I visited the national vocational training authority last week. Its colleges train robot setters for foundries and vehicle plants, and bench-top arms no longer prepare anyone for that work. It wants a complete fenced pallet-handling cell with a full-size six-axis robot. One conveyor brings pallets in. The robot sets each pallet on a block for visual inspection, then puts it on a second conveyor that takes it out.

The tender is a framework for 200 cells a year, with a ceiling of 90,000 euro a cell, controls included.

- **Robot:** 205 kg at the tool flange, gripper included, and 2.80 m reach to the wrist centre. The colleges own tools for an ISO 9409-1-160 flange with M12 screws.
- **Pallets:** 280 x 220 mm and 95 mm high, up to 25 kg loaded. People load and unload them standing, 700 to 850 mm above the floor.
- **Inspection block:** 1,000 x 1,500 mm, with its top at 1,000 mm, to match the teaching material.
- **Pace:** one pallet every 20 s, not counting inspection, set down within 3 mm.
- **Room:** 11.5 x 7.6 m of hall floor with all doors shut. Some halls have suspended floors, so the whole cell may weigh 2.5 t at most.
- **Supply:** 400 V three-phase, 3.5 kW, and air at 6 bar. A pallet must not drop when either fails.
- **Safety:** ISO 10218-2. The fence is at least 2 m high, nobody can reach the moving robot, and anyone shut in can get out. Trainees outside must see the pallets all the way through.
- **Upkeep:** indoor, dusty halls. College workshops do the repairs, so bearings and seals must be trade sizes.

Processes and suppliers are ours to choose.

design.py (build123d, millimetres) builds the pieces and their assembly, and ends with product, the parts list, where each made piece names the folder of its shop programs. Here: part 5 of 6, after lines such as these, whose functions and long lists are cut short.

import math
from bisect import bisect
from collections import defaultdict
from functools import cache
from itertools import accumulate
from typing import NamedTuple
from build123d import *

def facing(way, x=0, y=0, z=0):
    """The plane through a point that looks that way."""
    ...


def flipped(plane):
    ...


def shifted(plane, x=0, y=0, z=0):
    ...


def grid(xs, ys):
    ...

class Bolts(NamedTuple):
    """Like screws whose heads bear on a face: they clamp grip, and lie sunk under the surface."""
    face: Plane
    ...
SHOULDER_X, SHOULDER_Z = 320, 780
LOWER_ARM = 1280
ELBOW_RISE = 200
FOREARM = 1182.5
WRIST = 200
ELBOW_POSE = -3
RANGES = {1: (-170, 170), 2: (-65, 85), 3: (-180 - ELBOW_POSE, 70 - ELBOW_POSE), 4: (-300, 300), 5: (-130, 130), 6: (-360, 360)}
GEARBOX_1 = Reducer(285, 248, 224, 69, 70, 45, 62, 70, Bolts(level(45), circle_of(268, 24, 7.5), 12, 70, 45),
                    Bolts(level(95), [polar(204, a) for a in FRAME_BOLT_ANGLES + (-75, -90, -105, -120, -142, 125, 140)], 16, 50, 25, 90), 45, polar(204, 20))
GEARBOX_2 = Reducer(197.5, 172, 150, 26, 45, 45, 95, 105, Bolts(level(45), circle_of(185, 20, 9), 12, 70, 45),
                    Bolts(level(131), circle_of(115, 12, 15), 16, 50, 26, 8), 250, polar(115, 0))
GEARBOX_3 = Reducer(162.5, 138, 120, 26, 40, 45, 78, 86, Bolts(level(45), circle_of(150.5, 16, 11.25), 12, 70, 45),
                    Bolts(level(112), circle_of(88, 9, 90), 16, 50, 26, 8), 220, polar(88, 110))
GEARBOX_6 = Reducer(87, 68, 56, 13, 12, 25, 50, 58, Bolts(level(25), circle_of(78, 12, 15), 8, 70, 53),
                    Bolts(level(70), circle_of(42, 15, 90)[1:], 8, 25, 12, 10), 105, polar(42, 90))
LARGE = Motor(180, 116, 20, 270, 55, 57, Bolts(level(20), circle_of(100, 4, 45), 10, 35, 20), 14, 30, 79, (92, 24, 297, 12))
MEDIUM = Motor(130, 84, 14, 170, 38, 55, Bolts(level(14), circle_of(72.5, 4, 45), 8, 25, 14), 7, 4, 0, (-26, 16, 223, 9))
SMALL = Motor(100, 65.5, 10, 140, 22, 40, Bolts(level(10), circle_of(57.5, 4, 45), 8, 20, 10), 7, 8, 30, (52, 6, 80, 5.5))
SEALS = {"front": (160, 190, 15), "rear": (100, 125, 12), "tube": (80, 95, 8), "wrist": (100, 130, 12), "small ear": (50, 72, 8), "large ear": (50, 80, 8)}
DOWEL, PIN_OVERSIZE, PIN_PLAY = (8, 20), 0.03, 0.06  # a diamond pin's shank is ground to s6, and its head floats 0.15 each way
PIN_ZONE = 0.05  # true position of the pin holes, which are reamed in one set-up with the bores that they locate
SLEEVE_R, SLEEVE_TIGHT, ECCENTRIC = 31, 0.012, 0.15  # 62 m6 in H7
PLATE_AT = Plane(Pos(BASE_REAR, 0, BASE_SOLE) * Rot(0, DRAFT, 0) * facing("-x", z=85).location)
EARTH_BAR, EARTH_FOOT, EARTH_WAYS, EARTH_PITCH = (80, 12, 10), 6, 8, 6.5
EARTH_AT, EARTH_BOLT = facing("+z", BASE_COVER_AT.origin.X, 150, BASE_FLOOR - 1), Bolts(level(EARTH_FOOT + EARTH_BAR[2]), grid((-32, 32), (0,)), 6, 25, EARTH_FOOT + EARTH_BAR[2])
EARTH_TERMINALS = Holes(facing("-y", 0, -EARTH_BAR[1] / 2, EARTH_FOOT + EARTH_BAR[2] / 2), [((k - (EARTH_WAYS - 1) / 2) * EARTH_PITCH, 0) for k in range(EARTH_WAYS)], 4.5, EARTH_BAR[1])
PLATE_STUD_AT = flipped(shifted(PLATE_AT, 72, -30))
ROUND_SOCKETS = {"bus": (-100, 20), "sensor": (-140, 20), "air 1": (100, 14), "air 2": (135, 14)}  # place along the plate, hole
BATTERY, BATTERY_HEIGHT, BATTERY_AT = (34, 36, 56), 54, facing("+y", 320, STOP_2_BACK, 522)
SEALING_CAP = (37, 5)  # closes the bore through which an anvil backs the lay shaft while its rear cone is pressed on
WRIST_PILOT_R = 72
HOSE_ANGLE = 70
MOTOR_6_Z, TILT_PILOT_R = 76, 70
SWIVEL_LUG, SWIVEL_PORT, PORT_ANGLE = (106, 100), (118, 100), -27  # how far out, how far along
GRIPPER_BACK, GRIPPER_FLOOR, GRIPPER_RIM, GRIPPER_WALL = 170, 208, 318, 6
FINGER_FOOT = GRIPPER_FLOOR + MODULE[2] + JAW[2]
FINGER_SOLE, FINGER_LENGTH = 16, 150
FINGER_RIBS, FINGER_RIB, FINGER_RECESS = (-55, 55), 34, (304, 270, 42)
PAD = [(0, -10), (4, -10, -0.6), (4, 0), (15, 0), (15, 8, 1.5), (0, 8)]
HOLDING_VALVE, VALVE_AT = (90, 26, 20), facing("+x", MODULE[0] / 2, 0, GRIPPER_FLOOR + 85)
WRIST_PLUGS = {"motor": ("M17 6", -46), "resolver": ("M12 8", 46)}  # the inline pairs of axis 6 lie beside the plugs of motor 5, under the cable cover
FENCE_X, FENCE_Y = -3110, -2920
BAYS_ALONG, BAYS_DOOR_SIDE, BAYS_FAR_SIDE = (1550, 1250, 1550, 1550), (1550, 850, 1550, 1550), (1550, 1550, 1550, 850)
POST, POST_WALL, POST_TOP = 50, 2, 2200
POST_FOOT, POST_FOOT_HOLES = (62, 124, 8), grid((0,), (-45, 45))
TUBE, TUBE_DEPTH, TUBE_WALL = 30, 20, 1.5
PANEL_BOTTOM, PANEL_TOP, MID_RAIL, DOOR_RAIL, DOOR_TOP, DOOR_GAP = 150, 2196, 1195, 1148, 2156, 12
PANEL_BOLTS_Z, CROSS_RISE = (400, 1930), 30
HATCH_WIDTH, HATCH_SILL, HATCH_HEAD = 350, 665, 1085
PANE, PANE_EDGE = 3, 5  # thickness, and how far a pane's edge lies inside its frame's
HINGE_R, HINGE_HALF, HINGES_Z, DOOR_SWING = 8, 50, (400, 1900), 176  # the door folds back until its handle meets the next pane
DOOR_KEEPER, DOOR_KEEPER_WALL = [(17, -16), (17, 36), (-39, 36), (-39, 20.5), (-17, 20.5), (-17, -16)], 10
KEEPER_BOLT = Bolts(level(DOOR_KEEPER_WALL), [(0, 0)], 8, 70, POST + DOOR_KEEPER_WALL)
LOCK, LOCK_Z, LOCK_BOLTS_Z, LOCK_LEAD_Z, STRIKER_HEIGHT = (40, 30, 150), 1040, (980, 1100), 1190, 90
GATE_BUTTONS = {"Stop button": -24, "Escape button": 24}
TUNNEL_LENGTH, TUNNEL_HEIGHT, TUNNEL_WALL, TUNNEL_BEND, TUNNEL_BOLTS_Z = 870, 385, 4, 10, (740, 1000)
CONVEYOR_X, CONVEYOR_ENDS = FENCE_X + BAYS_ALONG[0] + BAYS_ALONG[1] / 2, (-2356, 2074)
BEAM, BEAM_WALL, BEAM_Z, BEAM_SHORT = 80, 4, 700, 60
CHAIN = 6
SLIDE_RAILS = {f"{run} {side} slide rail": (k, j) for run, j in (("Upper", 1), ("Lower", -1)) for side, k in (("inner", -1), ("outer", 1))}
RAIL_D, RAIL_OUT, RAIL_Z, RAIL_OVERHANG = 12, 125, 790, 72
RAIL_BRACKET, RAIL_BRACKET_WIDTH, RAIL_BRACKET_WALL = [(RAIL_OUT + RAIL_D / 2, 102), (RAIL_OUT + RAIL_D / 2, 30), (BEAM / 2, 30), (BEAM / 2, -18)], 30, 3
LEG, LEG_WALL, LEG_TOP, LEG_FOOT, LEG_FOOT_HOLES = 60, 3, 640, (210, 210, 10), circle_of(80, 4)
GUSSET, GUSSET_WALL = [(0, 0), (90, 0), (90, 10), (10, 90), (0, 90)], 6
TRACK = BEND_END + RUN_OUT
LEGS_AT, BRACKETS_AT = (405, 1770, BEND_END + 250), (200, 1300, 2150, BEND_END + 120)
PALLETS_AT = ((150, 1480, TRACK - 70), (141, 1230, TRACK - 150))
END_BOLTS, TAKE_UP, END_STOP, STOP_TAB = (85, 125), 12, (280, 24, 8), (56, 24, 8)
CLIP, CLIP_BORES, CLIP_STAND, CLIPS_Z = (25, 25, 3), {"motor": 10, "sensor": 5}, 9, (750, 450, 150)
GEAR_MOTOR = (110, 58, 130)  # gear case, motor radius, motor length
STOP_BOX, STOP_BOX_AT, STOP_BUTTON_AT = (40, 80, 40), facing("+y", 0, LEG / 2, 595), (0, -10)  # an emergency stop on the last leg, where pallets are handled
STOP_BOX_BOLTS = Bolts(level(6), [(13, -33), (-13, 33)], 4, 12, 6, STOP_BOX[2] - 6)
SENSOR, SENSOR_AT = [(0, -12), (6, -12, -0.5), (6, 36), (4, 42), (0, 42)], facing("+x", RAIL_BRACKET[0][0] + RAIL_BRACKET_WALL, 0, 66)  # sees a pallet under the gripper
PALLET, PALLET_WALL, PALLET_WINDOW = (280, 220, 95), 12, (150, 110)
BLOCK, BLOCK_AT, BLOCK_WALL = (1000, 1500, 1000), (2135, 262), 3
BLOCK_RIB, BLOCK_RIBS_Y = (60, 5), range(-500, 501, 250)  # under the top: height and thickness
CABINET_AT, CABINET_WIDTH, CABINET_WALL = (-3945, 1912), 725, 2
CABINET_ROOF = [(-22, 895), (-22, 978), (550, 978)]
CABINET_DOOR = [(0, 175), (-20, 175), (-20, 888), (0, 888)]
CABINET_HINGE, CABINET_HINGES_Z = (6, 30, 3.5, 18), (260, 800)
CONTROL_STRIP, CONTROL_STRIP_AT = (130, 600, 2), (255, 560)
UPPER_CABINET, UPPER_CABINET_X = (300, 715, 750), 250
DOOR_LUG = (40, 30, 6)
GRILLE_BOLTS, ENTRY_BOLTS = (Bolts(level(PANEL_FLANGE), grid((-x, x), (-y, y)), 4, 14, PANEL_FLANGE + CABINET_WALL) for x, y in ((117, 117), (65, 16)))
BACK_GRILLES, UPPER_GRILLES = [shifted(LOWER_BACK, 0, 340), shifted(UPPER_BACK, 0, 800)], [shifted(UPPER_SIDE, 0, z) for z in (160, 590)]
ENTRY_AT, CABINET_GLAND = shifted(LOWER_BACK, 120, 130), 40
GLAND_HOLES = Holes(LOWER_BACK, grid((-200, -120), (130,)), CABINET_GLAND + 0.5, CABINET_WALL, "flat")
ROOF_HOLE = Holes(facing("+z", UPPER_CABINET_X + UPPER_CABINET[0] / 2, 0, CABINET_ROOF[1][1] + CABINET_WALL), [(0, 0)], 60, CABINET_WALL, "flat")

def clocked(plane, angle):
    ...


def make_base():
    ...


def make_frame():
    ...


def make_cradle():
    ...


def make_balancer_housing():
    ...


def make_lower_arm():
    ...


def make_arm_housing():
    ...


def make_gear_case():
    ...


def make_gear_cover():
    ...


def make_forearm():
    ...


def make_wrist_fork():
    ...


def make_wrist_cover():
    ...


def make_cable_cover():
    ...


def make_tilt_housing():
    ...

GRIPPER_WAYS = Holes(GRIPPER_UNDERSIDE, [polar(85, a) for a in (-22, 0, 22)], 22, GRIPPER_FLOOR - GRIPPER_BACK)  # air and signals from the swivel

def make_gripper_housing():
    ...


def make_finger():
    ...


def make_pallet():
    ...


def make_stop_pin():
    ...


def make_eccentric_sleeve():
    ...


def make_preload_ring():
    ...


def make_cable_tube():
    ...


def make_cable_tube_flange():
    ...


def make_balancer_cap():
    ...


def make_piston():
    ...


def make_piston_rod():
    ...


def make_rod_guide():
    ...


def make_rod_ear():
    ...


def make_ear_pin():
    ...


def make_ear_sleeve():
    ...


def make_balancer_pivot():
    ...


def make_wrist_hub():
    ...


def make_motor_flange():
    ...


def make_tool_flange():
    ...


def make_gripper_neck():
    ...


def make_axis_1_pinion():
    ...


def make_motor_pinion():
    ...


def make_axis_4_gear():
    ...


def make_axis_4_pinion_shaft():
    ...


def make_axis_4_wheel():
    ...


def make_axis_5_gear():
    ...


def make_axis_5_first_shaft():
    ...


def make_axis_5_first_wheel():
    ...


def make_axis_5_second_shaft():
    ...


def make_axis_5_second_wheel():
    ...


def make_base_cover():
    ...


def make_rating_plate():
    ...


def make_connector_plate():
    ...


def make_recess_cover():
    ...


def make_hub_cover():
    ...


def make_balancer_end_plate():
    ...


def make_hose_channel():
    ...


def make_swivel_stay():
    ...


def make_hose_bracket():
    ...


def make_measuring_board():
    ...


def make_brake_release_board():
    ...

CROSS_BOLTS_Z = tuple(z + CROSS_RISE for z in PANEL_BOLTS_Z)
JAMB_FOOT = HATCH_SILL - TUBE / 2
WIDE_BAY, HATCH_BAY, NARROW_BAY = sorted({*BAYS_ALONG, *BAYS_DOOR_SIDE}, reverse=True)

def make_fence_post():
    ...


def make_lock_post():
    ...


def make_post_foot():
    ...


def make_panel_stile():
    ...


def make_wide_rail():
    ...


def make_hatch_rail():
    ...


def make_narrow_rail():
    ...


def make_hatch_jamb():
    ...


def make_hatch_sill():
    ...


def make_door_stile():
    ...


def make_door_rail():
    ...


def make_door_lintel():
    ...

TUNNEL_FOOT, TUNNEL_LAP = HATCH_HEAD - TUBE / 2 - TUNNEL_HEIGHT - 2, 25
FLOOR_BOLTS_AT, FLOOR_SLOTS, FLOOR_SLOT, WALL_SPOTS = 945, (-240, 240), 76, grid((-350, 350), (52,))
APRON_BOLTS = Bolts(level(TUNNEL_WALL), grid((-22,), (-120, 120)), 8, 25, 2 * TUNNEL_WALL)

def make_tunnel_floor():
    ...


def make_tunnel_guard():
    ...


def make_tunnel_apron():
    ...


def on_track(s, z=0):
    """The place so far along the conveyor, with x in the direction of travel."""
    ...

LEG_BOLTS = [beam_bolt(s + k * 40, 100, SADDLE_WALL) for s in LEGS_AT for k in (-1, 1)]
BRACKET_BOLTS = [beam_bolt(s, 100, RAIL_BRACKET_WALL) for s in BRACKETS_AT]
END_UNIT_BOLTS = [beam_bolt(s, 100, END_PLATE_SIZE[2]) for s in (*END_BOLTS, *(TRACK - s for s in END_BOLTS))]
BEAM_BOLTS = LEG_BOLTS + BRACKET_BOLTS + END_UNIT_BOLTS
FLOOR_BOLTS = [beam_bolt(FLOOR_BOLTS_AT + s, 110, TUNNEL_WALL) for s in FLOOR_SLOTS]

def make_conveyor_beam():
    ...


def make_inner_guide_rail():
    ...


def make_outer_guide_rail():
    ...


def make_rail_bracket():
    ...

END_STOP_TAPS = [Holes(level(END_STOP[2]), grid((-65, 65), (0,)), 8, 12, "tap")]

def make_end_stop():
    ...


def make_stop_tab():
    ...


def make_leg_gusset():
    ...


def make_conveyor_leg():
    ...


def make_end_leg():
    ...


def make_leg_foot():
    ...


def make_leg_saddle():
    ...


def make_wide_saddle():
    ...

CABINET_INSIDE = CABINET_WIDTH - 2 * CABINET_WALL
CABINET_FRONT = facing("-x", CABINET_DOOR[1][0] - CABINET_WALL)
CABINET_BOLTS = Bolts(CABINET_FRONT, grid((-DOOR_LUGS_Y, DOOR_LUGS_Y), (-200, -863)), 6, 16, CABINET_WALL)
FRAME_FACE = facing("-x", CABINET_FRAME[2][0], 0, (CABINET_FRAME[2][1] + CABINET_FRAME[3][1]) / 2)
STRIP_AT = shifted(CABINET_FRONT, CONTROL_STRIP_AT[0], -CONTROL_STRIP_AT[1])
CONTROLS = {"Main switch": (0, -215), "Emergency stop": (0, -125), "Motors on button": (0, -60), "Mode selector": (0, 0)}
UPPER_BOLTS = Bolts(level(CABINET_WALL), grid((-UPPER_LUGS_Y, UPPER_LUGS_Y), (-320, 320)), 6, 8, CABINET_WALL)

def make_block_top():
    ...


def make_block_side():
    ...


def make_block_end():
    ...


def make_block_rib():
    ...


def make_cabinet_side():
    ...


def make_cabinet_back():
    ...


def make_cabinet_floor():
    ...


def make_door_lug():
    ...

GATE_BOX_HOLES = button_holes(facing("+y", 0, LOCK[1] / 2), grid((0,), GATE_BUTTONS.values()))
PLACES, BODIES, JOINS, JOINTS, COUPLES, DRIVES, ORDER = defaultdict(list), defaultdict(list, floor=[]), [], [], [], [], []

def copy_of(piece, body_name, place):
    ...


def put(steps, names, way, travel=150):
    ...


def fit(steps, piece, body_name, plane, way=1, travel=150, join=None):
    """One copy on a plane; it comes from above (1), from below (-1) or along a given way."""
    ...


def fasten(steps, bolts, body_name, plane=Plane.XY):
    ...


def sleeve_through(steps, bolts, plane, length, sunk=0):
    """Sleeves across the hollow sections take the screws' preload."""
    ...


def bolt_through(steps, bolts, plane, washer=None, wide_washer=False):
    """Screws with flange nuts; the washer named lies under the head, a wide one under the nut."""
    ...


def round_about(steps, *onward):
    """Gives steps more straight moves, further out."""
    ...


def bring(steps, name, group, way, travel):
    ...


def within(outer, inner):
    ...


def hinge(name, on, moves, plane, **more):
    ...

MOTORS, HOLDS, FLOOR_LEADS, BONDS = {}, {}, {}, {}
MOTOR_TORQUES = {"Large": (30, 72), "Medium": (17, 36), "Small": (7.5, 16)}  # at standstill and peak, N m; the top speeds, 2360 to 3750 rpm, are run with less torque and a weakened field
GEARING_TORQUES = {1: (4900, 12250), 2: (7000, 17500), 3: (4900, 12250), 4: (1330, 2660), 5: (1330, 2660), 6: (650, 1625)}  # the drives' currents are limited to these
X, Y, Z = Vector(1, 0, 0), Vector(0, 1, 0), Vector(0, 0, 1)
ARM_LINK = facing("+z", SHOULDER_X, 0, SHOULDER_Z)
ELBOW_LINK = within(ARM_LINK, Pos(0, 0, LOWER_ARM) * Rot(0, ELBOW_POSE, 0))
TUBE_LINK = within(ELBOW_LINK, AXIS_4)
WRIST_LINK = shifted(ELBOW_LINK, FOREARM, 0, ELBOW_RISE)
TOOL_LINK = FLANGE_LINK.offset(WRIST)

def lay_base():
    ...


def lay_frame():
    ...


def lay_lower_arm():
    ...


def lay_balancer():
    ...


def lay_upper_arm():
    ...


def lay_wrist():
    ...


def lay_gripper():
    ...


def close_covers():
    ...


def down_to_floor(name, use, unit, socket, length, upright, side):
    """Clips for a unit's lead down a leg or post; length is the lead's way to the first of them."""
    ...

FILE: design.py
def lay_conveyor(number, at, driven_end, pallets):
    def place(s, z=BEAM_Z, turn=0):
        return clocked(within(at, on_track(s, z)), turn)

    beam_at, group, legs = at.offset(BEAM_Z), [], []
    for s in LEGS_AT:
        leg = []
        foot = fit(leg, "Leg foot", "floor", place(s, 0))
        tube = fit(leg, "End leg" if s == LEGS_AT[-1] else "Conveyor leg", "floor", place(s, LEG_FOOT[2]), join=("weld", foot))
        braced = s == LEGS_AT[1]
        top = fit(leg, "Wide saddle" if braced else "Leg saddle", "floor", place(s, LEG_TOP, 90), join=("weld", tube))
        corner = math.sqrt(2) * (LEG / 2 - 2 * LEG_WALL) + 2 * LEG_WALL
        gussets = [(foot, shifted(place(s, LEG_FOOT[2], turn), corner)) for turn in range(45, 360, 90)]
        for flat, plane in gussets + [(top, flipped(shifted(place(s, LEG_TOP, turn), LEG / 2))) for turn in (0, 180) if braced]:
            fit(leg, "Leg gusset", "floor", within(plane, Plane.XZ.offset(-GUSSET_WALL / 2)), plane.x_dir, join=("weld", tube, flat))
        bring(ORDER, tube.lower(), leg, Z, 100)
        legs.append(tube)
    beam = fit(group, "Conveyor beam", "floor", beam_at)
    for name in SLIDE_RAILS:
        group.append({"put": [rail := copy_of(name, "floor", beam_at)], "in_place": "threaded"})
        JOINS.append([rail, beam, "clamp"])
    for bolts in BEAM_BOLTS:
        sleeve_through(group, bolts, beam_at, BEAM, (bolts.grip - BEAM) / 2)
    wheels = {}
    for end, plane in enumerate((place(0), place(TRACK, turn=180))):
        kind = "Drive" if end == driven_end else "Idler"
        name, axle = f"conveyor {number} {kind.lower()}", within(plane, facing("+y"))
        unit, wheels[kind] = put(group, [copy_of(f"{kind} unit", "floor", plane), copy_of(f"{kind} wheel", name, axle)], -plane.x_dir, 200)
        hinge(name, "floor", name, axle)
        if kind == "Drive":
            DRIVES.append({"joint": name, "by": [unit, wheels[kind]], "rated": 30, "peak": 55, "speed": 300})
            side = within(plane, facing("+y", abs(end * TRACK - LEGS_AT[-end]), LEG / 2, -BEAM_Z))
            down_to_floor(f"Conveyor {number} motor", "motor", unit, within(plane, facing("+x", GEAR_MOTOR[0] / 2, 75, -110)), 230 if end else 385, legs[-end], side)
    for bolts in END_UNIT_BOLTS:
        bolt_through(group, bolts, beam_at)
    chain = copy_of("Conveyor chain", "floor", beam_at)
    group.append({"put": [chain], "in_place": "threaded"})
    COUPLES.append({"follows": f"conveyor {number} idler", "drive": f"conveyor {number} drive", "between": [wheels["Idler"], wheels["Drive"]], "belt": chain, "ratio": -1})
    bring(ORDER, f"conveyor {number}", group, Z, 200)
    round_about(ORDER[-1:], at.x_dir * 900)
    for bolts in LEG_BOLTS:
        bolt_through(ORDER, bolts, beam_at)
    guide, end = [], within(place(0, RAIL_Z), facing("-x"))
    stop = fit(guide, "End stop", "floor", end)
    for side, turn in (("Inner", -90), ("Outer", 90)):
        rail = fit(guide, f"{side} guide rail", "floor", at.offset(RAIL_Z), join=("weld", stop))
        tab = facing("+x", RAIL_OVERHANG, math.copysign(END_STOP[0] - STOP_TAB[0], turn) / 2)
        fit(guide, "Stop tab", "floor", within(place(TRACK, RAIL_Z), tab), join=("weld", rail))
        for s in BRACKETS_AT:
            fit(guide, "Rail bracket", "floor", place(s, turn=turn), -1, join=("weld", rail))
    bring(ORDER, f"guide {number}", guide, Z, 90)
    round_about(ORDER[-1:], at.x_dir * 900)
    if driven_end:
        for piece in ("Flange nut M8", "Stop screw"):
            put(ORDER, [copy_of(piece, "floor", shifted(end, *spot, END_STOP[2] * (piece != "Stop screw"))) for spot in END_STOP_TAPS[0].spots], end.z_dir, 40)
    for bolts in BRACKET_BOLTS:
        bolt_through(ORDER, bolts, beam_at)
    eye = within(place(BRACKETS_AT[0], turn=-90), SENSOR_AT)
    sensor = fit(ORDER, "Pallet sensor", "floor", eye, travel=30)
    for face in (eye, flipped(eye.offset(-RAIL_BRACKET_WALL))):
        fit(ORDER, "Panel nut M12", "floor", face, travel=50)
    down_to_floor(f"Conveyor {number} sensor", "sensor", sensor, eye.offset(SENSOR[-1][1]), 520, legs[0], within(place(LEGS_AT[0], 0, 180), facing("+y", 0, LEG / 2)))
    last_leg = place(LEGS_AT[-1], 0)
    box = fit(ORDER, "Stop box", "floor", seat := within(last_leg, STOP_BOX_AT), travel=40)
    fasten(ORDER, STOP_BOX_BOLTS, "floor", seat)
    fit(ORDER, "Stop button", "floor", shifted(seat, *STOP_BUTTON_AT, STOP_BOX[2]), travel=30)
    down_to_floor(f"Conveyor {number} stop", "stop", box, within(seat, facing("+y", 0, STOP_BOX[1] / 2, CLIP_STAND)), 110, legs[-1], within(last_leg, facing("+y", 0, LEG / 2)))
    for s in pallets:
        fit(ORDER, "Pallet", "floor", place(s, BEAM_Z + BEAM / 2 + CHAIN), join=("rests", chain))


def lay_frame_of_tubes(steps, at, body_name, stile, rail, left, right, heights):
    """Two stiles whose outer faces lie at left and right, with rails welded between them."""
    first = fit(steps, stile, body_name, shifted(at, left + TUBE / 2, 0, PANEL_BOTTOM))
    rails = [fit(steps, rail, body_name, lying(at, left + TUBE, z), join=("weld", first)) for z in heights]
    return first, fit(steps, stile, body_name, shifted(at, right - TUBE / 2, 0, PANEL_BOTTOM), at.x_dir, join=("weld", *rails)), rails


def lying(at, x, z):
    return within(at, Pos(x, 0, z) * Rot(0, 90, 0))


def lay_panel(at, bay):
    """The bay runs along x from a post, and the outside of the cell lies toward -y."""
    group = []
    low = PANEL_BOTTOM + TUBE / 2
    rail, heights = {WIDE_BAY: ("Wide rail", (low,)), HATCH_BAY: ("Hatch rail", (HATCH_HEAD, low)), NARROW_BAY: ("Narrow rail", (MID_RAIL, low))}[bay]
    *stiles, rails = lay_frame_of_tubes(group, at, "floor", "Panel stile", rail, POST / 2, bay - POST / 2, (PANEL_TOP - TUBE / 2, *heights))
    if bay == HATCH_BAY:
        for k, stile, x in ((-1, stiles[0], POST / 2 + TUBE), (1, stiles[1], (bay + HATCH_WIDTH) / 2 + TUBE)):
            jamb = fit(group, "Hatch jamb", "floor", shifted(at, (bay + k * (HATCH_WIDTH + TUBE)) / 2, 0, JAMB_FOOT), -at.y_dir, join=("weld", rails[1]))
            fit(group, "Hatch sill", "floor", lying(at, x, HATCH_SILL), -at.y_dir, join=("weld", jamb, stile))
    pane = {WIDE_BAY: "Wide pane", HATCH_BAY: "Hatch pane", NARROW_BAY: "Narrow pane"}[bay]
    fit(group, pane, "floor", within(at, facing("-y", bay / 2, -TUBE_DEPTH / 2, (PANEL_BOTTOM + PANEL_TOP) / 2)), join=("glue", *stiles, *rails))
    bring(ORDER, f"panel {len(PLACES['Panel stile']) // 2}", group, -at.y_dir, 150)


def lay_post(steps, at, piece):
    foot = fit(steps, "Post foot", "floor", at)
    return fit(steps, piece, "floor", facing("+z", at.origin.X, at.origin.Y, POST_FOOT[2]), join=("weld", foot))


def door_pivot(at):
    return shifted(at, NARROW_BAY - (POST + DOOR_GAP) / 2, -POST / 2 - 12)


def lay_door_frame(at):
    group = []
    posts = [lay_post(group, at, "Lock post"), lay_post(group, shifted(at, NARROW_BAY), "Fence post")]
    fit(group, "Door lintel", "floor", lying(at, POST / 2, PANEL_TOP - TUBE / 2), -at.y_dir, join=("weld", *posts))
    for z in HINGES_Z:
        fit(group, "Hinge pin half", "floor", door_pivot(at).offset(z), -at.y_dir, join=("weld", posts[1]))
    bring(ORDER, "door frame", group, Z, 100)
    return posts


def lay_door(at):
    """The door is hung on its pins while it stands open; then a keeper closes the upper hinge."""
    group, pivot, left, right = [], door_pivot(at), POST / 2 + DOOR_GAP, NARROW_BAY - POST / 2 - DOOR_GAP
    free, hung, rails = lay_frame_of_tubes(group, at, "door", "Door stile", "Door rail", left, right, (PANEL_BOTTOM + TUBE / 2, DOOR_RAIL, DOOR_TOP - TUBE / 2))
    for z in HINGES_Z:
        fit(group, "Hinge socket half", "door", pivot.offset(z), -at.y_dir, join=("weld", hung))
    fit(group, "Door handle", "door", shifted(at, left + TUBE / 2, -POST / 2, LOCK_Z), -at.y_dir, join=("weld", free))
    fit(group, "Door pane", "door", within(at, facing("+y", (left + right) / 2, TUBE_DEPTH / 2, (PANEL_BOTTOM + DOOR_TOP) / 2)), join=("glue", free, hung, *rails))
    bring(ORDER, "door", group, Z, 32)
    round_about(ORDER[-1:], at.y_dir * -200)
    ORDER[-1]["turn"] = {"at": list(pivot.origin), "axis": list(Z), "angle": 90}
    hinge("door", "floor", "door", pivot.offset(DOOR_RAIL), range=[0, DOOR_SWING], holds_by=["Door lock-1", "Door handle-1"])
    keeper_at = within(at, facing("-y", NARROW_BAY, -POST / 2, PANEL_BOLTS_Z[1]))
    sleeve_through(ORDER, KEEPER_BOLT, keeper_at, POST, DOOR_KEEPER_WALL)
    fit(ORDER, "Door keeper", "floor", keeper_at, travel=60)
    bolt_through(ORDER, KEEPER_BOLT, keeper_at)
    bolts = Bolts(facing("-y", 0, -POST / 2 - LOCK[1]), grid((0,), LOCK_BOLTS_Z), 8, 120, POST + 2 * LOCK[1])
    sleeve_through(ORDER, bolts, at, POST, LOCK[1])
    fit(ORDER, "Door lock", "floor", shifted(at, 0, -(POST + LOCK[1]) / 2, LOCK_Z), Z)
    box = fit(ORDER, "Gate box", "floor", inside := shifted(at, 0, (POST + LOCK[1]) / 2, LOCK_Z), at.y_dir)
    bolt_through(ORDER, bolts, at)
    for piece, place in zip(GATE_BUTTONS, GATE_BOX_HOLES.at(inside).places()):
        fit(ORDER, piece, "floor", Plane(place), travel=30)
    side = within(at, facing("+y", 0, POST / 2))
    down_to_floor("Gate", "gate", box, within(side, facing("+y", 0, LOCK[2] / 2 - LOCK_Z, CLIP_STAND)), 225, "Lock post-1", side)


def lay_fence():
    """Goes round the cell anticlockwise from its near corner, and gives the places of the two hatches."""
    at, bays, posts = facing("+z", FENCE_X, FENCE_Y), [], []
    for side, widths in enumerate((BAYS_ALONG, BAYS_FAR_SIDE, BAYS_ALONG[::-1], BAYS_DOOR_SIDE[::-1])):
        for k, bay in enumerate(widths):
            bays.append((at, bay, side, k == 0, k == len(widths) - 1))
            at = shifted(at, bay)
        at = clocked(at, 90)
    door = next(k for k, (_, bay, side, _, _) in enumerate(bays) if (bay, side) == (NARROW_BAY, 3))
    for k, (at, *_) in enumerate(bays):
        if k == door:
            posts += lay_door_frame(at)
        elif k != door + 1:
            posts.append(lay_post(group := [], at, "Fence post"))
            bring(ORDER, posts[-1].lower(), group, Z, 100)
    for at, bay, *_ in bays[:door] + bays[door + 1:]:
        lay_panel(at, bay)
    for k, (at, bay, side, corner, last) in enumerate(bays):
        before, after = TUBE * (not corner and k != door + 1), TUBE * (k != door)
        for x, back, forth in [(0, before, after)] + [(bay, TUBE, 0)] * last:
            grip = back + POST + forth
            bolts = Bolts(facing("+x", x + POST / 2 + forth), grid((0,), CROSS_BOLTS_Z if side % 2 else PANEL_BOLTS_Z), 8, grip + 10, grip)
            sleeve_through(ORDER, bolts, at, grip)
            bolt_through(ORDER, bolts, at, washer="Washer 8")
            round_about([ORDER[-3], ORDER[-1]], at.y_dir * 100)  # the panes close the outside, so washers and nuts come from inside
    lay_door(bays[door][0])
    for (at, *_), post in zip(bays, posts):
        fit(ORDER, "Post cap", "floor", at.offset(POST_TOP), join=("press", post))
    return [shifted(at, bay / 2) for at, bay, *_ in bays if bay == HATCH_BAY]


def lay_tunnel(at, conveyor):
    middle = shifted(at, 0, TUNNEL_LAP - TUNNEL_LENGTH / 2)
    floors = [clocked(middle.offset(BEAM_Z), turn) for turn in (0, 180)]
    for plane in floors:
        fit(ORDER, "Tunnel floor", "floor", plane, plane.x_dir, 9)
        round_about(ORDER[-1:], Z * -120)
    for bolts in FLOOR_BOLTS:
        sleeve_through(ORDER, bolts, conveyor.offset(BEAM_Z), bolts.grip)
        bolt_through(ORDER, bolts, conveyor.offset(BEAM_Z), "Wide washer 8", True)
    fit(ORDER, "Tunnel guard", "floor", middle.offset(TUNNEL_FOOT), -at.y_dir, 60)
    for plane in floors:
        bolts = Bolts(facing("+x", HATCH_WIDTH / 2), WALL_SPOTS, 8, 25, 2 * TUNNEL_WALL)
        sleeve_through(ORDER, bolts, plane, bolts.grip)
        bolt_through(ORDER, bolts, plane, "Wide washer 8", True)
    for plane in (at, clocked(at, 180)):
        bolts = Bolts(facing("+x", HATCH_WIDTH / 2 + TUBE), grid((0,), TUNNEL_BOLTS_Z), 8, 50, TUBE + TUNNEL_WALL)
        sleeve_through(ORDER, bolts, plane, bolts.grip)
        bolt_through(ORDER, bolts, plane, washer="Washer 8", wide_washer=True)
        round_about(ORDER[-5:], at.y_dir * 100)
    mouth = clocked(shifted(at, 0, TUNNEL_LAP - TUNNEL_LENGTH, TUNNEL_FOOT + TUNNEL_HEIGHT), -90)
    fit(ORDER, "Tunnel apron", "floor", mouth, travel=60)
    sleeve_through(ORDER, APRON_BOLTS, mouth, APRON_BOLTS.grip)
    bolt_through(ORDER, APRON_BOLTS, mouth, "Wide washer 8", True)
    fit(ORDER, "Hatch skirt", "floor", within(at, facing("-y", 0, -TUBE_DEPTH / 2 - PANE)), 1, 90, ("glue", f"Hatch pane-{len(PLACES['Tunnel guard'])}"))


def lay_block():
    at, group, (depth, width, height) = facing("+z", *BLOCK_AT), [], BLOCK
    top = fit(group, "Block top", "floor", at.offset(height - BLOCK_WALL))
    sides = [fit(group, "Block side", "floor", within(at, facing(way, z=(height - BLOCK_WALL) / 2).offset(depth / 2 - BLOCK_WALL)), join=("weld", top)) for way in ("+x", "-x")]
    for way in ("+y", "-y"):
        fit(group, "Block end", "floor", within(at, facing(way, z=(height - BLOCK_WALL) / 2).offset(width / 2 - BLOCK_WALL)), join=("weld", top, *sides))
    for y in BLOCK_RIBS_Y:
        fit(group, "Block rib", "floor", within(at, facing("+y", 0, y, height - BLOCK_WALL - BLOCK_RIB[0] / 2)), -Z, join=("weld", top, *sides))
    bring(ORDER, "station block", group, Z, 100)


def earth_stud(steps, face, sheet):
    stud = fit(steps, "Earth stud", "floor", face, travel=20, join=("weld", sheet))
    fit(steps, "Earth nut", "floor", face.offset(2), travel=20)
    return stud, face


def in_cut_out(steps, piece, plane, bolts):
    fit(steps, piece, "floor", plane, travel=30)
    fasten(steps, bolts, "floor", plane)
    put(steps, [copy_of("Lock nut M4", "floor", flipped(shifted(plane, *spot, -CABINET_WALL))) for spot in bolts.spots], -plane.z_dir, 25)


def through_the_door(steps, plane):
    """The last step comes from the front of the lower cabinet to a place on its back."""
    round_about(steps[-1:], X * -100, Z * (FRAME_FACE.origin.Z - plane.origin.Z), X * -600)


def lay_cabinets():
    at, group = facing("+z", *CABINET_AT), []
    floor = fit(group, "Cabinet floor", "floor", at)
    back = fit(group, "Cabinet back", "floor", at, join=("weld", floor))
    fit(group, "Cabinet step", "floor", at, -X, join=("weld", floor))
    sides = {k: fit(group, "Cabinet side", "floor", within(at, facing("-y", 0, k * (CABINET_WIDTH - CABINET_WALL) / 2 + CABINET_WALL / 2)), Y * k, join=("weld", floor, back)) for k in (-1, 1)}
    front = fit(group, "Cabinet frame", "floor", at, join=("weld", floor, *sides.values()))
    for y, z in CABINET_BOLTS.spots:
        fit(group, "Door lug", "floor", within(at, facing("+x", FRAME_FACE.origin.X + CABINET_WALL, y, -z)), travel=20, join=("weld", front))
    pivot = shifted(at, CABINET_FRONT.origin.X - CABINET_HINGE[0], -CABINET_WIDTH / 2 - CABINET_HINGE[0])
    for z in CABINET_HINGES_Z:
        fit(group, "Cabinet hinge pin", "floor", pivot.offset(z), -Y, 20, ("weld", sides[-1]))
    earth_stud(group, within(at, facing("+y", 160, -CABINET_INSIDE / 2, 120)), sides[-1])
    door_bond = earth_stud(group, within(at, facing("+y", 70, -CABINET_INSIDE / 2, 300)), sides[-1])
    roof = fit(group, "Cabinet roof", "floor", at, join=("weld", back, front, *sides.values()))
    for k in sides:
        fit(group, "Roof skirt", "floor", within(at, facing("-y", 0, k * (CABINET_WIDTH + CABINET_WALL) / 2 + CABINET_WALL / 2)), Y * k, join=("weld", roof))
    upper = shifted(at, UPPER_CABINET_X + UPPER_CABINET[0] / 2, 0, CABINET_ROOF[1][1] + CABINET_WALL)
    shell = fit(group, "Upper cabinet shell", "floor", clocked(upper, 90), join=("weld", roof))
    faces = [within(upper, facing(way, z=UPPER_CABINET[2] / 2).offset(UPPER_CABINET[0] / 2 - CABINET_WALL)) for way in ("+x", "-x")]
    for face, spot in ((face, spot) for face in faces for spot in UPPER_BOLTS.spots):
        fit(group, "Door lug", "floor", shifted(face, *spot, -DOOR_LUG[2]), join=("weld", shell))
    bonds = [earth_stud(group, within(face, facing("-x", UPPER_CABINET[1] / 2 - CABINET_WALL, 0, -90)), shell) for face in faces]
    for grille in UPPER_GRILLES:
        in_cut_out(group, "Filter grille", within(clocked(upper, 90), grille), GRILLE_BOLTS)
        round_about(group[-1:], Y * -150, X * -400)
    for piece, plane, bolts in (*(("Filter grille", grille, GRILLE_BOLTS) for grille in BACK_GRILLES), ("Entry plate", ENTRY_AT, ENTRY_BOLTS)):
        in_cut_out(group, piece, within(at, plane), bolts)
        through_the_door(group, plane)
    for plane in map(Plane, GLAND_HOLES.at(at).places()):
        fit(group, "Cabinet gland", "floor", plane, travel=30)
        fit(group, "Panel nut M40", "floor", flipped(plane.offset(-CABINET_WALL)), travel=30)
        through_the_door(group, plane)
    bush = fit(group, "Roof bush", "floor", ROOF_HOLE.at(at).face, travel=30, join=("press", roof))
    for face, bond in zip(faces, bonds):
        after, panel = BODIES["floor"][-1], fit(lid := [], "Upper cabinet panel", "floor", face)
        BONDS[panel] = (after, 320, bond, earth_stud(lid, flipped(shifted(face, 260)), panel))
        bring(group, panel.lower(), lid, face.z_dir, 100)
        fasten(group, UPPER_BOLTS, "floor", face)
    fit(group, "Door seal", "floor", within(at, FRAME_FACE), join=("glue", front))
    door, strip_at = [], within(at, STRIP_AT)
    leaf = fit(door, "Cabinet door", "floor", at)
    for z in CABINET_HINGES_Z:
        fit(door, "Cabinet hinge socket", "floor", pivot.offset(z), -X, 20, ("weld", leaf))
    BONDS[leaf] = (bush, 320, door_bond, earth_stud(door, within(at, facing("+x", CABINET_DOOR[1][0], -250, 300)), leaf))
    fit(door, "Control strip", "floor", strip_at)
    for name, spot in CONTROLS.items():
        fit(door, name, "floor", shifted(strip_at, *spot, CONTROL_STRIP[2]))
        fit(door, "Panel nut M22", "floor", flipped(shifted(strip_at, *spot, -CABINET_WALL)))
    bring(group, "cabinet door", door, Z, CABINET_HINGE[3] + 2)
    round_about(group[-1:], X * -100)
    group[-1]["turn"] = {"at": list(pivot.origin), "axis": list(Z), "angle": 100}
    fasten(group, CABINET_BOLTS, "floor", at)
    bring(ORDER, "cabinets", group, Z, 100)


def lay_cell():
    for lay in (lay_base, lay_frame, lay_lower_arm, lay_balancer, lay_upper_arm, lay_wrist, lay_gripper, close_covers, lay_block):
        lay()
    hatches = lay_fence()
    conveyors = [clocked(facing("+z", CONVEYOR_X, y), heading) for y, heading in zip(CONVEYOR_ENDS, (-90, 90))]
    for number, (at, driven_end, pallets) in enumerate(zip(conveyors, (1, 0), PALLETS_AT), 1):
        lay_conveyor(number, at, driven_end, pallets)
    for at, conveyor in zip(hatches, conveyors):
        lay_tunnel(at, conveyor)
    lay_cabinets()


# ---- Harness

BRAKE_OHMS = {1: 40, 2: 40, 3: 40, 4: 48, 5: 48, 6: 60}
BRAKE_PINS = {axis: (axis, axis + 6) for axis in RANGES}
BRAKE_FEEDS = {"run": ("J1", ["+24V_RUN", "GND"], (25, 26)), "hand": ("J3", ["+24V_HAND", "GND"], (29, 30))}  # plug, nets, pins of the power socket
BUS = ["+24V_BUS", "GND", "BUS_A", "BUS_B"]
RESOLVER_PINS = {axis: ("J3" if axis < 4 else "J4", [6 * ((axis - 1) % 3) + pin for pin in range(1, 7)]) for axis in RANGES}
MOTOR_CABLES = {1: (4, 14), 2: (4, 14), 3: (4, 14), 4: (1.5, 8), 5: (1.5, 8), 6: (0.75, 3.5)}  # mm2, A
SIGNAL_COLOURS, PHASE_COLOURS = ("white", "brown", "green", "yellow", "grey", "pink"), ("brown", "black", "grey", "green-yellow")
BRAKE_COLOURS, RESOLVER_AMPS = ("red", "blue"), 0.016
STOP_NETS = ["STOP1_IN", "STOP1_OUT", "STOP2_IN", "STOP2_OUT"]
LOCK_NETS, LOCK_AMPS = ["MAGNET", "0V", "GATE1_IN", "GATE1_OUT", "GATE2_IN", "GATE2_OUT"], 0.5
TOOL_PORTS = {"air 1": ("fitting", -1), "sensor": ("M8 4", 0), "air 2": ("fitting", 1)}
PORT_LINK = within(clocked(TOOL_LINK, PORT_ANGLE), facing("+x", SWIVEL_PORT[0], 0, SWIVEL_PORT[1]))


def resolver_nets(axis):
    bridge = 1 + (axis > 3)
    return [f"EXC{bridge}_P", f"EXC{bridge}_N", f"SIN{axis}", "MID", f"COS{axis}", "MID"]


def lead(link, *points):
    return [list(link.from_local_coords(point)) for point in points]


def end_on(copy, by, plane, **more):
    return {"on": copy, "by": by, "at": list(plane.origin), "out": list(plane.z_dir), "row": list(plane.x_dir), **more}


def motor_socket(axis, use):
    _, motor, plane = MOTORS[axis]
    mouth, apart, z, _ = motor.sockets
    return within(plane, clocked(facing("+x", mouth, apart if use == "motor" else -apart, z), 90))


def wrist_plug(use, way, mate):
    plug, z = WRIST_PLUGS[use]
    mouth = within(WRIST_LINK, facing(way, -270, 132, z))
    return {"by": plug, "body": "forearm", "at": list(mouth.origin), "out": list(mouth.z_dir), "mates": mate}


def harness_ends():
    inside = flipped(PLATE_AT.offset(-12))
    ends = {"power": end_on("Connector plate-1", "heavy-duty 32", inside, drawn="Power socket-1"),
            "earth": end_on("Earth bar-1", "ferrule", EARTH_TERMINALS.at(EARTH_AT).face, pitch=EARTH_PITCH),
            "plate": end_on("Earth stud-1", "ring M6", Plane(PLATE_STUD_AT.offset(1).origin, PLATE_STUD_AT.z_dir, -PLATE_STUD_AT.y_dir))}
    for k, (name, (x, _)) in enumerate(ROUND_SOCKETS.items()):
        ends[name] = (end_on(f"Air coupling-{k - 1}", "fitting", shifted(inside, x)) if "air" in name
                      else end_on("Connector plate-1", "M23 12", shifted(inside, x), drawn=f"Signal socket-{k + 1}", keyed=f"coding {k + 1}"))
    for axis, (housing, motor, _) in MOTORS.items():
        for use, plugs in (("motor", ("M23 6", "M17 7")), ("resolver", ("M23 12", "M17 12"))):
            ends[f"{use} {axis}"] = wrist_plug(use, "-x", f"Axis 6 {use} lead.plug") if motor is SMALL else end_on(housing, plugs[motor is MEDIUM], motor_socket(axis, use))
    for name, ref in (("bus in", "J1"), ("J3", "J3"), ("J4", "J4")):
        ends[name] = {"board": "Measuring board-1", "ref": ref}
    for name, ref in (("brakes", "J2"), *((f"{feed} feed", plug[0]) for feed, plug in BRAKE_FEEDS.items())):
        ends[name] = {"board": "Brake release board-1", "ref": ref}
    for name, (by, k) in TOOL_PORTS.items():
        ends[f"tool {name}"] = end_on("Swivel stator-1", by, shifted(PORT_LINK, 14 * k))
    return ends


def cable(kind, start, end, nets, colours, amps, pins=range(1, 7), far_pins=range(1, 7)):
    return {"kind": kind, "from": start, "to": end, "cores": [[net, str(a), str(b), colour, amps * (net != "PE")] for net, a, b, colour in zip(nets, pins, far_pins, colours)]}


def tool_lines():
    return [cable("4x0.14 screened robot cable", "sensor", "tool sensor", ("+24V_TOOL", "OPEN", "0V_TOOL", "SHUT"), ("brown", "white", "blue", "black"), 0.1),
            *({"kind": "PU hose 6x4 black", "d": 6, "from": f"air {k}", "to": f"tool air {k}"} for k in (1, 2))]


def motor_nets(axis):
    return [*(f"{phase}{axis}" for phase in "UVW"), "PE", f"BRAKE{axis}", "GND"]


def harness_cables():
    cables = [cable("4x0.25 screened robot cable", "bus", "bus in", BUS, SIGNAL_COLOURS, 0.25), *tool_lines(),
              *(cable("2x0.75 robot cable", "power", f"{feed} feed", nets, ("red", "blue"), amps, pins) for (feed, (_, nets, pins)), amps in zip(BRAKE_FEEDS.items(), (3.2, 1.2)))]
    for axis, (section, amps) in MOTOR_CABLES.items():
        cables += [*(cable(f"1x{section} screened robot cable", "power", f"motor {axis}", [net], [colour], amps, [4 * (axis - 1) + pin], [pin])
                     for pin, net, colour in zip((1, 2, 3), motor_nets(axis), PHASE_COLOURS)),
                   cable("2x0.34 robot cable", "brakes", f"motor {axis}", motor_nets(axis)[4:], BRAKE_COLOURS, 24 / BRAKE_OHMS[axis], BRAKE_PINS[axis], (5, 6)),
                   cable("6x0.14 screened robot cable", RESOLVER_PINS[axis][0], f"resolver {axis}", resolver_nets(axis), SIGNAL_COLOURS, RESOLVER_AMPS, RESOLVER_PINS[axis][1])]
    return cables


def robot_harness():
    """The cables lie loose where they twist, and the motors' phases are single cores. Between the holds, along the axis alone: 298 degrees a metre
    on 0.57 m at axis 1 (the thickest core is rated 323); at axis 4, 323 on 0.93 m (the cables are rated 401 or more, the hoses 334)."""
    floor, arm, elbow, tube, wrist = Plane.XY, ARM_LINK, ELBOW_LINK, clocked(TUBE_LINK, HOSE_ANGLE), WRIST_LINK
    breakouts = {"box": (floor, (-450, 0, 62), X), "frame fork": (floor, (0, 15, 730), Z), "motor 1 fork": (floor, (-272, 150, 720), -Z), "motor 2 fork": (floor, (50, 320, 790), Y),
                 "motor 3 fork": (elbow, (265, 350, 110), -Z), "motor 4 fork": (elbow, (18, 222, 290), -Z),
                 "wrist fork": (wrist, (-520, 8, 0), X)}
    tails = {1: (145, 140), 2: (155, 160), 3: (200, 155), 4: (96, 96)}
    runs = [("sleeve", "power", 154, "box", 66, "base"), ["base", 1020, *lead(floor, (-90, 0, 42), (0, 0, 130), (0, 0, 340)), "frame", 30, "frame fork"],
            *([name, length, "box"] for name, length in zip(ROUND_SOCKETS, (200, 230, 200, 225))), ["earth", 170, "box"], ["plate", 210, "box"],
            ("sleeve", "frame fork", 425, *lead(floor, (-30, 35, 790), (-160, 125, 835)), "motor 1 fork"),
            ("sleeve", "frame fork", 360, *lead(floor, (5, 60, 800), (30, 200, 815)), "motor 2 fork"),
            ("sleeve", "frame fork", 410, *lead(floor, (15, 25, 790), (90, 70, 815), (149, 100, 720)), "recess"),
            *([f"motor {axis} fork", length, f"{use} {axis}"] for axis, lengths in tails.items() for use, length in zip(("motor", "resolver"), lengths)),
            *(["recess", length, *lead(floor, point), name] for name, length, point in (("J3", 215, (175, 105, 440)), ("J4", 170, (180, 90, 490)), ("bus in", 200, (145, 95, 460)),
                                                                                        ("brakes", 205, (200, 62, 505)), ("run feed", 235, (215, 58, 495)), ("hand feed", 250, (225, 60, 490)))),
            ("sleeve", "frame fork", 500, *lead(floor, (-25, 25, 800), (-130, 70, 865), (-250, 85, 815)), "cradle left", 475, *lead(floor, (-385, -215, 800)), "cradle right",
             1010, *lead(floor, (-200, -540, 720), (50, -510, 680), (270, -410, 810)), "arm low"),
            *(("sleeve", "arm low", 720, *lead(arm, (x, -420, 400), (2 * x, -420, 900)), f"arm high {axis}") for axis, x in ((3, 11), (4, -11))),
            ("conduit 20", "arm high 3", 920, *lead(elbow, (70, -450, 0), (190, -280, 290)), "elbow 3"), ("sleeve", "elbow 3", 490, *lead(elbow, (255, 230, 310)), "motor 3 fork"),
            ("conduit 20", "arm high 4", 890, *lead(elbow, (10, -440, 0), (90, -270, 280)), "elbow 4"), ("sleeve", "elbow 4", 320, *lead(elbow, (80, 160, 375)), "motor 4 fork"),
            ("sleeve", "arm low", 1000, *lead(arm, (0, -405, 380), (0, -375, 490), (30, -300, 750), (30, -292, 1010)), "arm gland"),
            ("conduit 26", "arm gland", 1420, *lead(elbow, (-420, -240, -250), (-660, -90, -100), (-620, 0, 160)), "rear gland"),
            ["rear gland", 950, "neck", 84, "wrist fork"],
            *(["wrist fork", length, *lead(wrist, (-378, 85, z)), name] for name, length, z in (("motor 5", 256, 16), ("resolver 5", 256, -16), ("motor 6", 260, -40), ("resolver 6", 272, 40))),
            ("sleeve", "rear gland", 1050, *lead(tube, (20, 0, 0), (30, 0, 300), (80, 0, 420)), "forearm"),
            ("conduit 20", "forearm", 1130, *lead(wrist, (-350, 170, 100), (-20, 270, -90), (220, 300, -152)), "tool"),
            *(["tool", 92 if k else 58, f"tool {name}"] for name, (_, k) in TOOL_PORTS.items())]
    holds = {name: {"at": lead(link, point)[0], "along": list(link.from_local_coords(way.normalized()) - link.origin)} for name, (link, point, way) in breakouts.items()}
    return {"name": "Robot", "after": "Swivel stator-1", "ends": harness_ends(), "holds": {name: hold for name, hold in (HOLDS | holds).items() if any(name in run for run in runs)},
            "runs": [{"cover": run[0], "via": list(run[1:])} if isinstance(run, tuple) else run for run in runs], "cables": harness_cables(),
            "wires": [["PE", "power.PE", "earth.7", "4 mm2 flex green-yellow"], ["PE", "plate.1", "earth.8", "4 mm2 flex green-yellow"],
                      *(["PE", f"earth.{axis}", f"motor {axis}.PE", f"{section} mm2 flex green-yellow"] for axis, (section, _) in MOTOR_CABLES.items())]}


def motor_6_leads():
    """Motor 6 comes with fine-stranded single cores, potted in its two glands, which take the twist of axis 5; each lead has a copper braid."""
    (section, amps), brake = MOTOR_CABLES[6], 24 / BRAKE_OHMS[6]
    cores = {"motor": zip(motor_nets(6), [f"{section} mm2 PTFE flex 600 V {colour}" for colour in PHASE_COLOURS] + [f"0.34 mm2 PTFE flex 600 V {colour}" for colour in BRAKE_COLOURS],
                          (amps, amps, amps, 0, brake, brake)),
             "resolver": ((net, f"0.25 mm2 flex {colour}", RESOLVER_AMPS) for net, colour in zip(resolver_nets(6), SIGNAL_COLOURS))}
    for use, (_, z) in WRIST_PLUGS.items():
        ends = {"gland": end_on(MOTORS[6][0], "lead", motor_socket(6, use)), "plug": wrist_plug(use, "+x", f"Robot.{use} 6")}
        run = ["gland", 225, *lead(WRIST_LINK, (0, 115, z / 5), (-55, 168, z / 2)), "clamp", 70 if use == "motor" else 82, "plug"]
        yield {"name": f"Axis 6 {use} lead", "after": "Swivel stator-1", "ends": ends, "holds": {"clamp": HOLDS[f"{use} lead"]}, "runs": [{"cover": "braid", "via": run}],
               "wires": [[net, f"gland.{pin}", "plug.PE" if net == "PE" else f"plug.{pin}", wire, load] for pin, (net, wire, load) in enumerate(cores[use], 1)]}


def battery_lead():
    cell = end_on("Backup battery-1", "lead", within(BATTERY_AT, facing("+y", 0, BATTERY[1] / 2, BATTERY_HEIGHT / 2)))
    return {"name": "Battery", "after": "Backup battery-1", "ends": {"cell": cell, "plug": {"board": "Measuring board-1", "ref": "J2"}}, "runs": [["cell", 260, [270, 70, 440], [170, 70, 440], "plug"]],
            "wires": [["BATTERY", "cell.1", "plug.1", "AWG24 red", 0.001], ["GND", "cell.2", "plug.2", "AWG24 black", 0.001]]}


def gripper_leads():
    """From the swivel's rotor through the gripper housing to the side of the module."""
    for line in tool_lines():
        (by, k), start, end = TOOL_PORTS[line["from"]], line["from"], line["to"]
        x, y = GRIPPER_WAYS.spots[k + 1]
        port = within(TOOL_LINK, shifted(VALVE_AT, y, 0, HOLDING_VALVE[2]) if k else shifted(VALVE_AT, 0, -24))
        ends = {start: end_on("Swivel rotor-1", by if k else "lead", shifted(TOOL_LINK, x, y, GRIPPER_BACK)),
                end: end_on("Holding valve-1", by, port) if k else end_on("Gripper module-1", by, port, exit=list(-TOOL_LINK.z_dir))}
        way = [185, *lead(TOOL_LINK, (132, y, 255))] if k else [95]
        yield {"name": f"Gripper {start}", "after": "@gripper module", "ends": ends, "runs": [[start, *way, end]], "cables": [line]}


def floor_leads():
    """From each gear motor, pallet sensor and button box down the nearest leg or post to the floor."""
    lines = {"motor": ("4x1.5 screened cable", ("U", "V", "W", "PE"), PHASE_COLOURS, 0.8), "sensor": ("3x0.34 cable", ("+24V", "0V", "PALLET"), ("brown", "blue", "black"), 0.05),
             "stop": ("4x0.25 cable", STOP_NETS, SIGNAL_COLOURS, 0.05),
             "gate": ("10x0.5 cable", ["+24V_LOCK", *LOCK_NETS[1:], *STOP_NETS], (*SIGNAL_COLOURS, "blue", "red", "black", "violet"), LOCK_AMPS)}
    for name, (use, unit, socket, length, side, clips) in FLOOR_LEADS.items():
        kind, nets, colours, amps = lines[use]
        pins = range(1, len(nets) + 1)
        ends = {use: end_on(unit, "M12 power 4" if use == "motor" else "lead", socket), "floor": {"by": "open", "at": lead(side, (0, -8, 200))[0], "out": list(-side.z_dir)}}
        holds = {f"clip {z}": {"by": clip, "at": lead(side, (0, -z, CLIP_STAND))[0], "along": list(Z)} for z, clip in clips.items()}
        run = [use, length, *[word for hold in holds for word in (hold, 302)][:-1], 270, "floor"]
        yield {"name": name, "ends": ends, "holds": holds, "runs": [run], "cables": [cable(kind, "floor", use, nets, colours, amps, pins, pins)]}


def lock_lead():
    """From the lock through its post into the gate box, where the escape button lies between +24V_LOCK and the magnet."""
    inside, outside = (within(FLOOR_LEADS["Gate"][4], facing("-y", 0, -LOCK_Z - LOCK[2] / 2, z)) for z in (LOCK[1] - 8, 8 - LOCK[1] - POST))
    ends = {"lock": end_on("Door lock-1", "lead", outside), "box": end_on("Gate box-1", "M8 6", inside)}
    return {"name": "Lock", "ends": ends, "runs": [{"cover": "sleeve", "via": ["lock", 195, *lead(FLOOR_LEADS["Gate"][4], (0, -LOCK_LEAD_Z, -POST), (0, -LOCK_LEAD_Z, 0)), "box"]}], "cables": [cable("6x0.25 cable", "box", "lock", LOCK_NETS, SIGNAL_COLOURS, LOCK_AMPS)]}


def bonding_wires():
    """The cabinets' door and panels are earthed from stud to stud."""
    for name, (after, length, *studs) in BONDS.items():
        ends = {side: end_on(stud, "ring M6", Plane(face.offset(1).origin, face.z_dir, Z)) for side, (stud, face) in zip(("case", "lid"), studs)}
        yield {"name": f"Bond of {name}", "after": after, "ends": ends, "runs": [["case", length, "lid"]], "wires": [["PE", "case.1", "lid.1", "6 mm2 flex green-yellow"]]}


# ---- The product

IRON, CAST_ALUMINIUM, ALUMINIUM, GUARD_SHEET = "ductile iron", "aluminium A356", "aluminium 6061-T6", "PET"
STEEL, SHEET, TEMPERED, GEAR_STEEL = "mild steel S235", "steel DC01", "alloy steel 42CrMo4", "case-hardening steel 16MnCr5"
ROBOT_GREY, CASE_GREY, LIGHT_GREY, DARK_GREY = "#8e8e96 paint", "#8c8c8e paint", "#b4b2b0 paint", "#38383c paint"
BLACK, OLIVE = "#101012 paint", "#6e6e14 paint"
SERVOS = {size: f"AC servo motor 400 V, {MOTOR_TORQUES[size][0]} N m at standstill, {power} kW at 3000 rpm, 2.1 N m/A, with resolver and 24 V brake {brake} N m"
          for size, power, brake in (("Large", 5.5, 50), ("Medium", 3, 24), ("Small", 1.5, 10))}

REDUCERS = {axis: f"cycloidal reducer, {gearbox.ratio} to 1, {GEARING_TORQUES[axis][0]} N m, with main bearings and seals"
            for axis, gearbox in ((1, GEARBOX_1), (2, GEARBOX_2), (3, GEARBOX_3), (6, GEARBOX_6))}
SWIVEL = "through-bore rotary union with slip ring, two air ways and four contacts"
GRIPPER = "parallel gripper actuator: pneumatic cylinder, bore 100, 6 bar, with closing spring, rack and pinion, 25 mm a jaw, and jaw sensor"
DRIVE_END, IDLER_END = "conveyor drive end with worm gear motor 400 V 0.25 kW 30 N m", "conveyor idler end"
WEAR_STRIP = "clip-on conveyor slide rail, polyethylene, cut from the roll"


def copies(piece, shape):
    return [place * shape for place in PLACES[piece]]


def made(folder, material, finish, **more):
    return {"folder": folder, "material": material, "finish": finish, **more}


def bought(name, finish, grams, **more):
    return {"bought": name, "finish": finish, "grams": grams, **more}


def thread(male, d, pitch, z0, z1):
    return {"male": male, "d": d, "pitch": pitch, "from": [0, 0, z0], "to": [0, 0, z1]}


def threads(groups):
    return [{"male": False, "d": holes.d, "pitch": holes.pitch, "from": list(place.position), "to": list((place * Pos(0, 0, -holes.depth)).position)}
            for holes in groups if holes.kind == "tap" for place in holes.places()]


def button_threads(holes):
    return threads([holes._replace(kind="tap", fine=1)])


def bored(seats, pilot_zone=0.1, pins=None):
    """The bands of a piece's fitting bores, of its pilots for reducers and of its pin holes, on their sizes as drawn; the pin holes and their face are the datums."""
    zones = dict.fromkeys((LARGE.pilot_r, WRIST_PILOT_R, TILT_PILOT_R, SEALING_CAP[0] / 2, *(SEALS[name][1] / 2 for name in ("rear", "tube", "wrist"))), 0.1) | {SLEEVE_R: 0.05}  # the other bores carry the wrist's gears
    mouths = pins.places() if pins else []
    holes = [list((place * Pos(0, 0, -5)).position) for place in mouths]
    datums = [list(place.position) for place in (mouths[0] * Pos(DOWEL[0] / 2 + 1, 0), *(place * Pos(DOWEL[0] / 2, 0, -5) for place in mouths))] if pins else []
    bores = [{"at": list(seat.floor.offset(seat.mouth / 2).origin), "d": 2 * seat.size,
              **({"size": "JS8", "position": pilot_zone} if seat.size > 100 else {"size": "H7", "position": zones.get(seat.size, 0.03)})} for seat in seats if seat.mouth]
    return {"general": "ISO 2768-mK", **({"datums": datums} if pins else {}), "features": [*bores, *({"at": at, "d": DOWEL[0], "size": "H7", "position": PIN_ZONE} for at in holes)]}


def reach(x, y, z):
    """The axes' values that hold the fingertips over a point, pointing down, with the jaws across the conveyors."""
    out, up = math.hypot(x, y) - SHOULDER_X, z + WRIST + FINGER_FOOT + FINGER_LENGTH - SHOULDER_Z
    span, upper = math.hypot(out, up), math.hypot(FOREARM, ELBOW_RISE)
    shoulder = 90 - math.degrees(math.atan2(up, out) + math.acos((LOWER_ARM ** 2 + span ** 2 - upper ** 2) / (2 * LOWER_ARM * span)))
    elbow = 90 + math.degrees(math.atan2(ELBOW_RISE, FOREARM) - math.acos((LOWER_ARM ** 2 + upper ** 2 - span ** 2) / (2 * LOWER_ARM * upper)))
    heading = math.degrees(math.atan2(y, x))
    return {"axis 1": heading, "axis 2": shoulder, "axis 3": elbow - ELBOW_POSE, "axis 4": 0, "axis 5": 90 - shoulder - elbow, "axis 6": heading}


PICK, STATION, DROP = (CONVEYOR_X, CONVEYOR_ENDS[1] + PALLETS_AT[1][0]), BLOCK_AT, (CONVEYOR_X, CONVEYOR_ENDS[0] - PALLETS_AT[0][0])
GRIP_RISE, GRIP_STROKE = PALLET[2] - 36, (FINGER_RECESS[1] - PALLET[1]) / 2 - PAD[-1][1]  # the fingertips over a pallet's underside; a jaw's way to its side
GRIP_Z, LIFT = BEAM_Z + BEAM / 2 + CHAIN + GRIP_RISE, 60
SHOW = [(reach(-700, 1650, 1250), 1.4), (reach(*PICK, GRIP_Z + LIFT), 0.6), (reach(*PICK, GRIP_Z), 0.4), ({"upper jaw": -GRIP_STROKE}, 0.4), (reach(*PICK, GRIP_Z + LIFT), 0.4),
        (reach(-700, 1650, 1300), 0.6), ({**reach(1500, 600, 1400), "axis 4": 70}, 1.1), (reach(*STATION, BLOCK[2] + GRIP_RISE), 0.9), (reach(1500, -500, 1350), 0.6),
        (reach(-650, -1750, 1250), 1.1), (reach(*DROP, GRIP_Z + LIFT), 0.7), (reach(*DROP, GRIP_Z), 0.4), ({"upper jaw": 0}, 0.4), (reach(*DROP, GRIP_Z + LIFT), 0.4),
        (reach(-650, -1750, 1300), 0.6), ({f"axis {axis}": 0 for axis in RANGES}, 1.4)]

if __name__ == "__main__":
    lay_cell()
    assembly = Compound(children=[
        *copies("Base", make_base()),  # Base
        *copies("Frame", make_frame()),  # Frame
        *copies("Cradle", make_cradle()),  # Cradle
        *copies("Balancer housing", make_balancer_housing()),  # Balancer housing
        *copies("Lower arm", make_lower_arm()),  # Lower arm
        *copies("Arm housing", make_arm_housing()),  # Arm housing
        *copies("Gear case", make_gear_case()),  # Gear case
        *copies("Forearm", make_forearm()),  # Forearm
        *copies("Wrist fork", make_wrist_fork()),  # Wrist fork
        *copies("Tilt housing", make_tilt_housing()),  # Tilt housing
        *copies("Gear cover", make_gear_cover()),  # Gear cover
        *copies("Wrist cover", make_wrist_cover()),  # Wrist cover
        *copies("Cable cover", make_cable_cover()),  # Cable cover
        *copies("Gripper housing", make_gripper_housing()),  # Gripper housing
        *copies("Pallet", make_pallet()),  # Pallet
        *copies("Finger", make_finger()),  # Finger
        *copies("Stop pin", make_stop_pin()),  # Stop pin
        *copies("Ear pin", make_ear_pin()),  # Ear pin
        *copies("Ear sleeve", make_ear_sleeve()),  # Ear sleeve
        *copies("Balancer pivot", make_balancer_pivot()),  # Balancer pivot
        *copies("Rod ear", make_rod_ear()),  # Rod ear
        *copies("Piston rod", make_piston_rod()),  # Piston rod
        *copies("Wrist hub", make_wrist_hub()),  # Wrist hub
        *copies("Eccentric sleeve", make_eccentric_sleeve()),  # Eccentric sleeve
        *copies("Preload ring", make_preload_ring()),  # Preload ring
        *copies("Tool flange", make_tool_flange()),  # Tool flange
        *copies("Cable tube", make_cable_tube()),  # Cable tube
        *copies("Cable tube flange", make_cable_tube_flange()),  # Cable tube flange
        *copies("Piston", make_piston()),  # Piston
        *copies("Rod guide", make_rod_guide()),  # Rod guide
        *copies("Motor flange", make_motor_flange()),  # Motor flange
        *copies("Balancer cap", make_balancer_cap()),  # Balancer cap
        *copies("Gripper neck", make_gripper_neck()),  # Gripper neck
        *copies("Axis 1 pinion", make_axis_1_pinion()),  # Axis 1 pinion
        *copies("Motor pinion", make_motor_pinion()),  # Motor pinion
        *copies("Axis 4 gear", make_axis_4_gear()),  # Axis 4 gear
        *copies("Axis 4 pinion shaft", make_axis_4_pinion_shaft()),  # Axis 4 pinion shaft
        *copies("Axis 4 wheel", make_axis_4_wheel()),  # Axis 4 wheel
        *copies("Axis 5 gear", make_axis_5_gear()),  # Axis 5 gear
        *copies("Axis 5 first shaft", make_axis_5_first_shaft()),  # Axis 5 first shaft
        *copies("Axis 5 first wheel", make_axis_5_first_wheel()),  # Axis 5 first wheel
        *copies("Axis 5 second shaft", make_axis_5_second_shaft()),  # Axis 5 second shaft
        *copies("Axis 5 second wheel", make_axis_5_second_wheel()),  # Axis 5 second wheel
        *copies("Base cover", make_base_cover()),  # Base cover
        *copies("Rating plate", make_rating_plate()),  # Rating plate
        *copies("Connector plate", make_connector_plate()),  # Connector plate
        *copies("Recess cover", make_recess_cover()),  # Recess cover
        *copies("Hub cover", make_hub_cover()),  # Hub cover
        *copies("Balancer end plate", make_balancer_end_plate()),  # Balancer end plate
        *copies("Hose channel", make_hose_channel()),  # Hose channel
        *copies("Swivel stay", make_swivel_stay()),  # Swivel stay
        *copies("Hose bracket", make_hose_bracket()),  # Hose bracket
        *copies("Measuring board", make_measuring_board()),  # Measuring board
        *copies("Brake release board", make_brake_release_board()),  # Brake release board
        *copies("Fence post", make_fence_post()),  # Fence post
        *copies("Lock post", make_lock_post()),  # Lock post
        *copies("End stop", make_end_stop()),  # End stop
        *copies("Stop tab", make_stop_tab()),  # Stop tab
        *copies("Post foot", make_post_foot()),  # Post foot
        *copies("Panel stile", make_panel_stile()),  # Panel stile
        *copies("Wide rail", make_wide_rail()),  # Wide rail
        *copies("Hatch rail", make_hatch_rail()),  # Hatch rail
        *copies("Narrow rail", make_narrow_rail()),  # Narrow rail
        *copies("Hatch jamb", make_hatch_jamb()),  # Hatch jamb
        *copies("Hatch sill", make_hatch_sill()),  # Hatch sill
        *copies("Door stile", make_door_stile()),  # Door stile
        *copies("Door rail", make_door_rail()),  # Door rail
        *copies("Door lintel", make_door_lintel()),  # Door lintel
        *copies("Inner guide rail", make_inner_guide_rail()),  # Inner guide rail
        *copies("Outer guide rail", make_outer_guide_rail()),  # Outer guide rail
        *copies("Rail bracket", make_rail_bracket()),  # Rail bracket
        *copies("Tunnel guard", make_tunnel_guard()),  # Tunnel guard
        *copies("Tunnel floor", make_tunnel_floor()),  # Tunnel floor
        *copies("Tunnel apron", make_tunnel_apron()),  # Tunnel apron
        *copies("Conveyor beam", make_conveyor_beam()),  # Conveyor beam
        *copies("Conveyor leg", make_conveyor_leg()),  # Conveyor leg
        *copies("End leg", make_end_leg()),  # End leg
        *copies("Leg saddle", make_leg_saddle()),  # Leg saddle
        *copies("Wide saddle", make_wide_saddle()),  # Wide saddle
        *copies("Leg gusset", make_leg_gusset()),  # Leg gusset
        *copies("Leg foot", make_leg_foot()),  # Leg foot
        *copies("Block top", make_block_top()),  # Block top
        *copies("Block side", make_block_side()),  # Block side
        *copies("Block end", make_block_end()),  # Block end
        *copies("Block rib", make_block_rib()),  # Block rib
        *copies("Door lug", make_door_lug()),  # Door lug
        *copies("Cabinet side", make_cabinet_side()),  # Cabinet side
        *copies("Cabinet back", make_cabinet_back()),  # Cabinet back
        *copies("Cabinet floor", make_cabinet_floor()),  # Cabinet floor
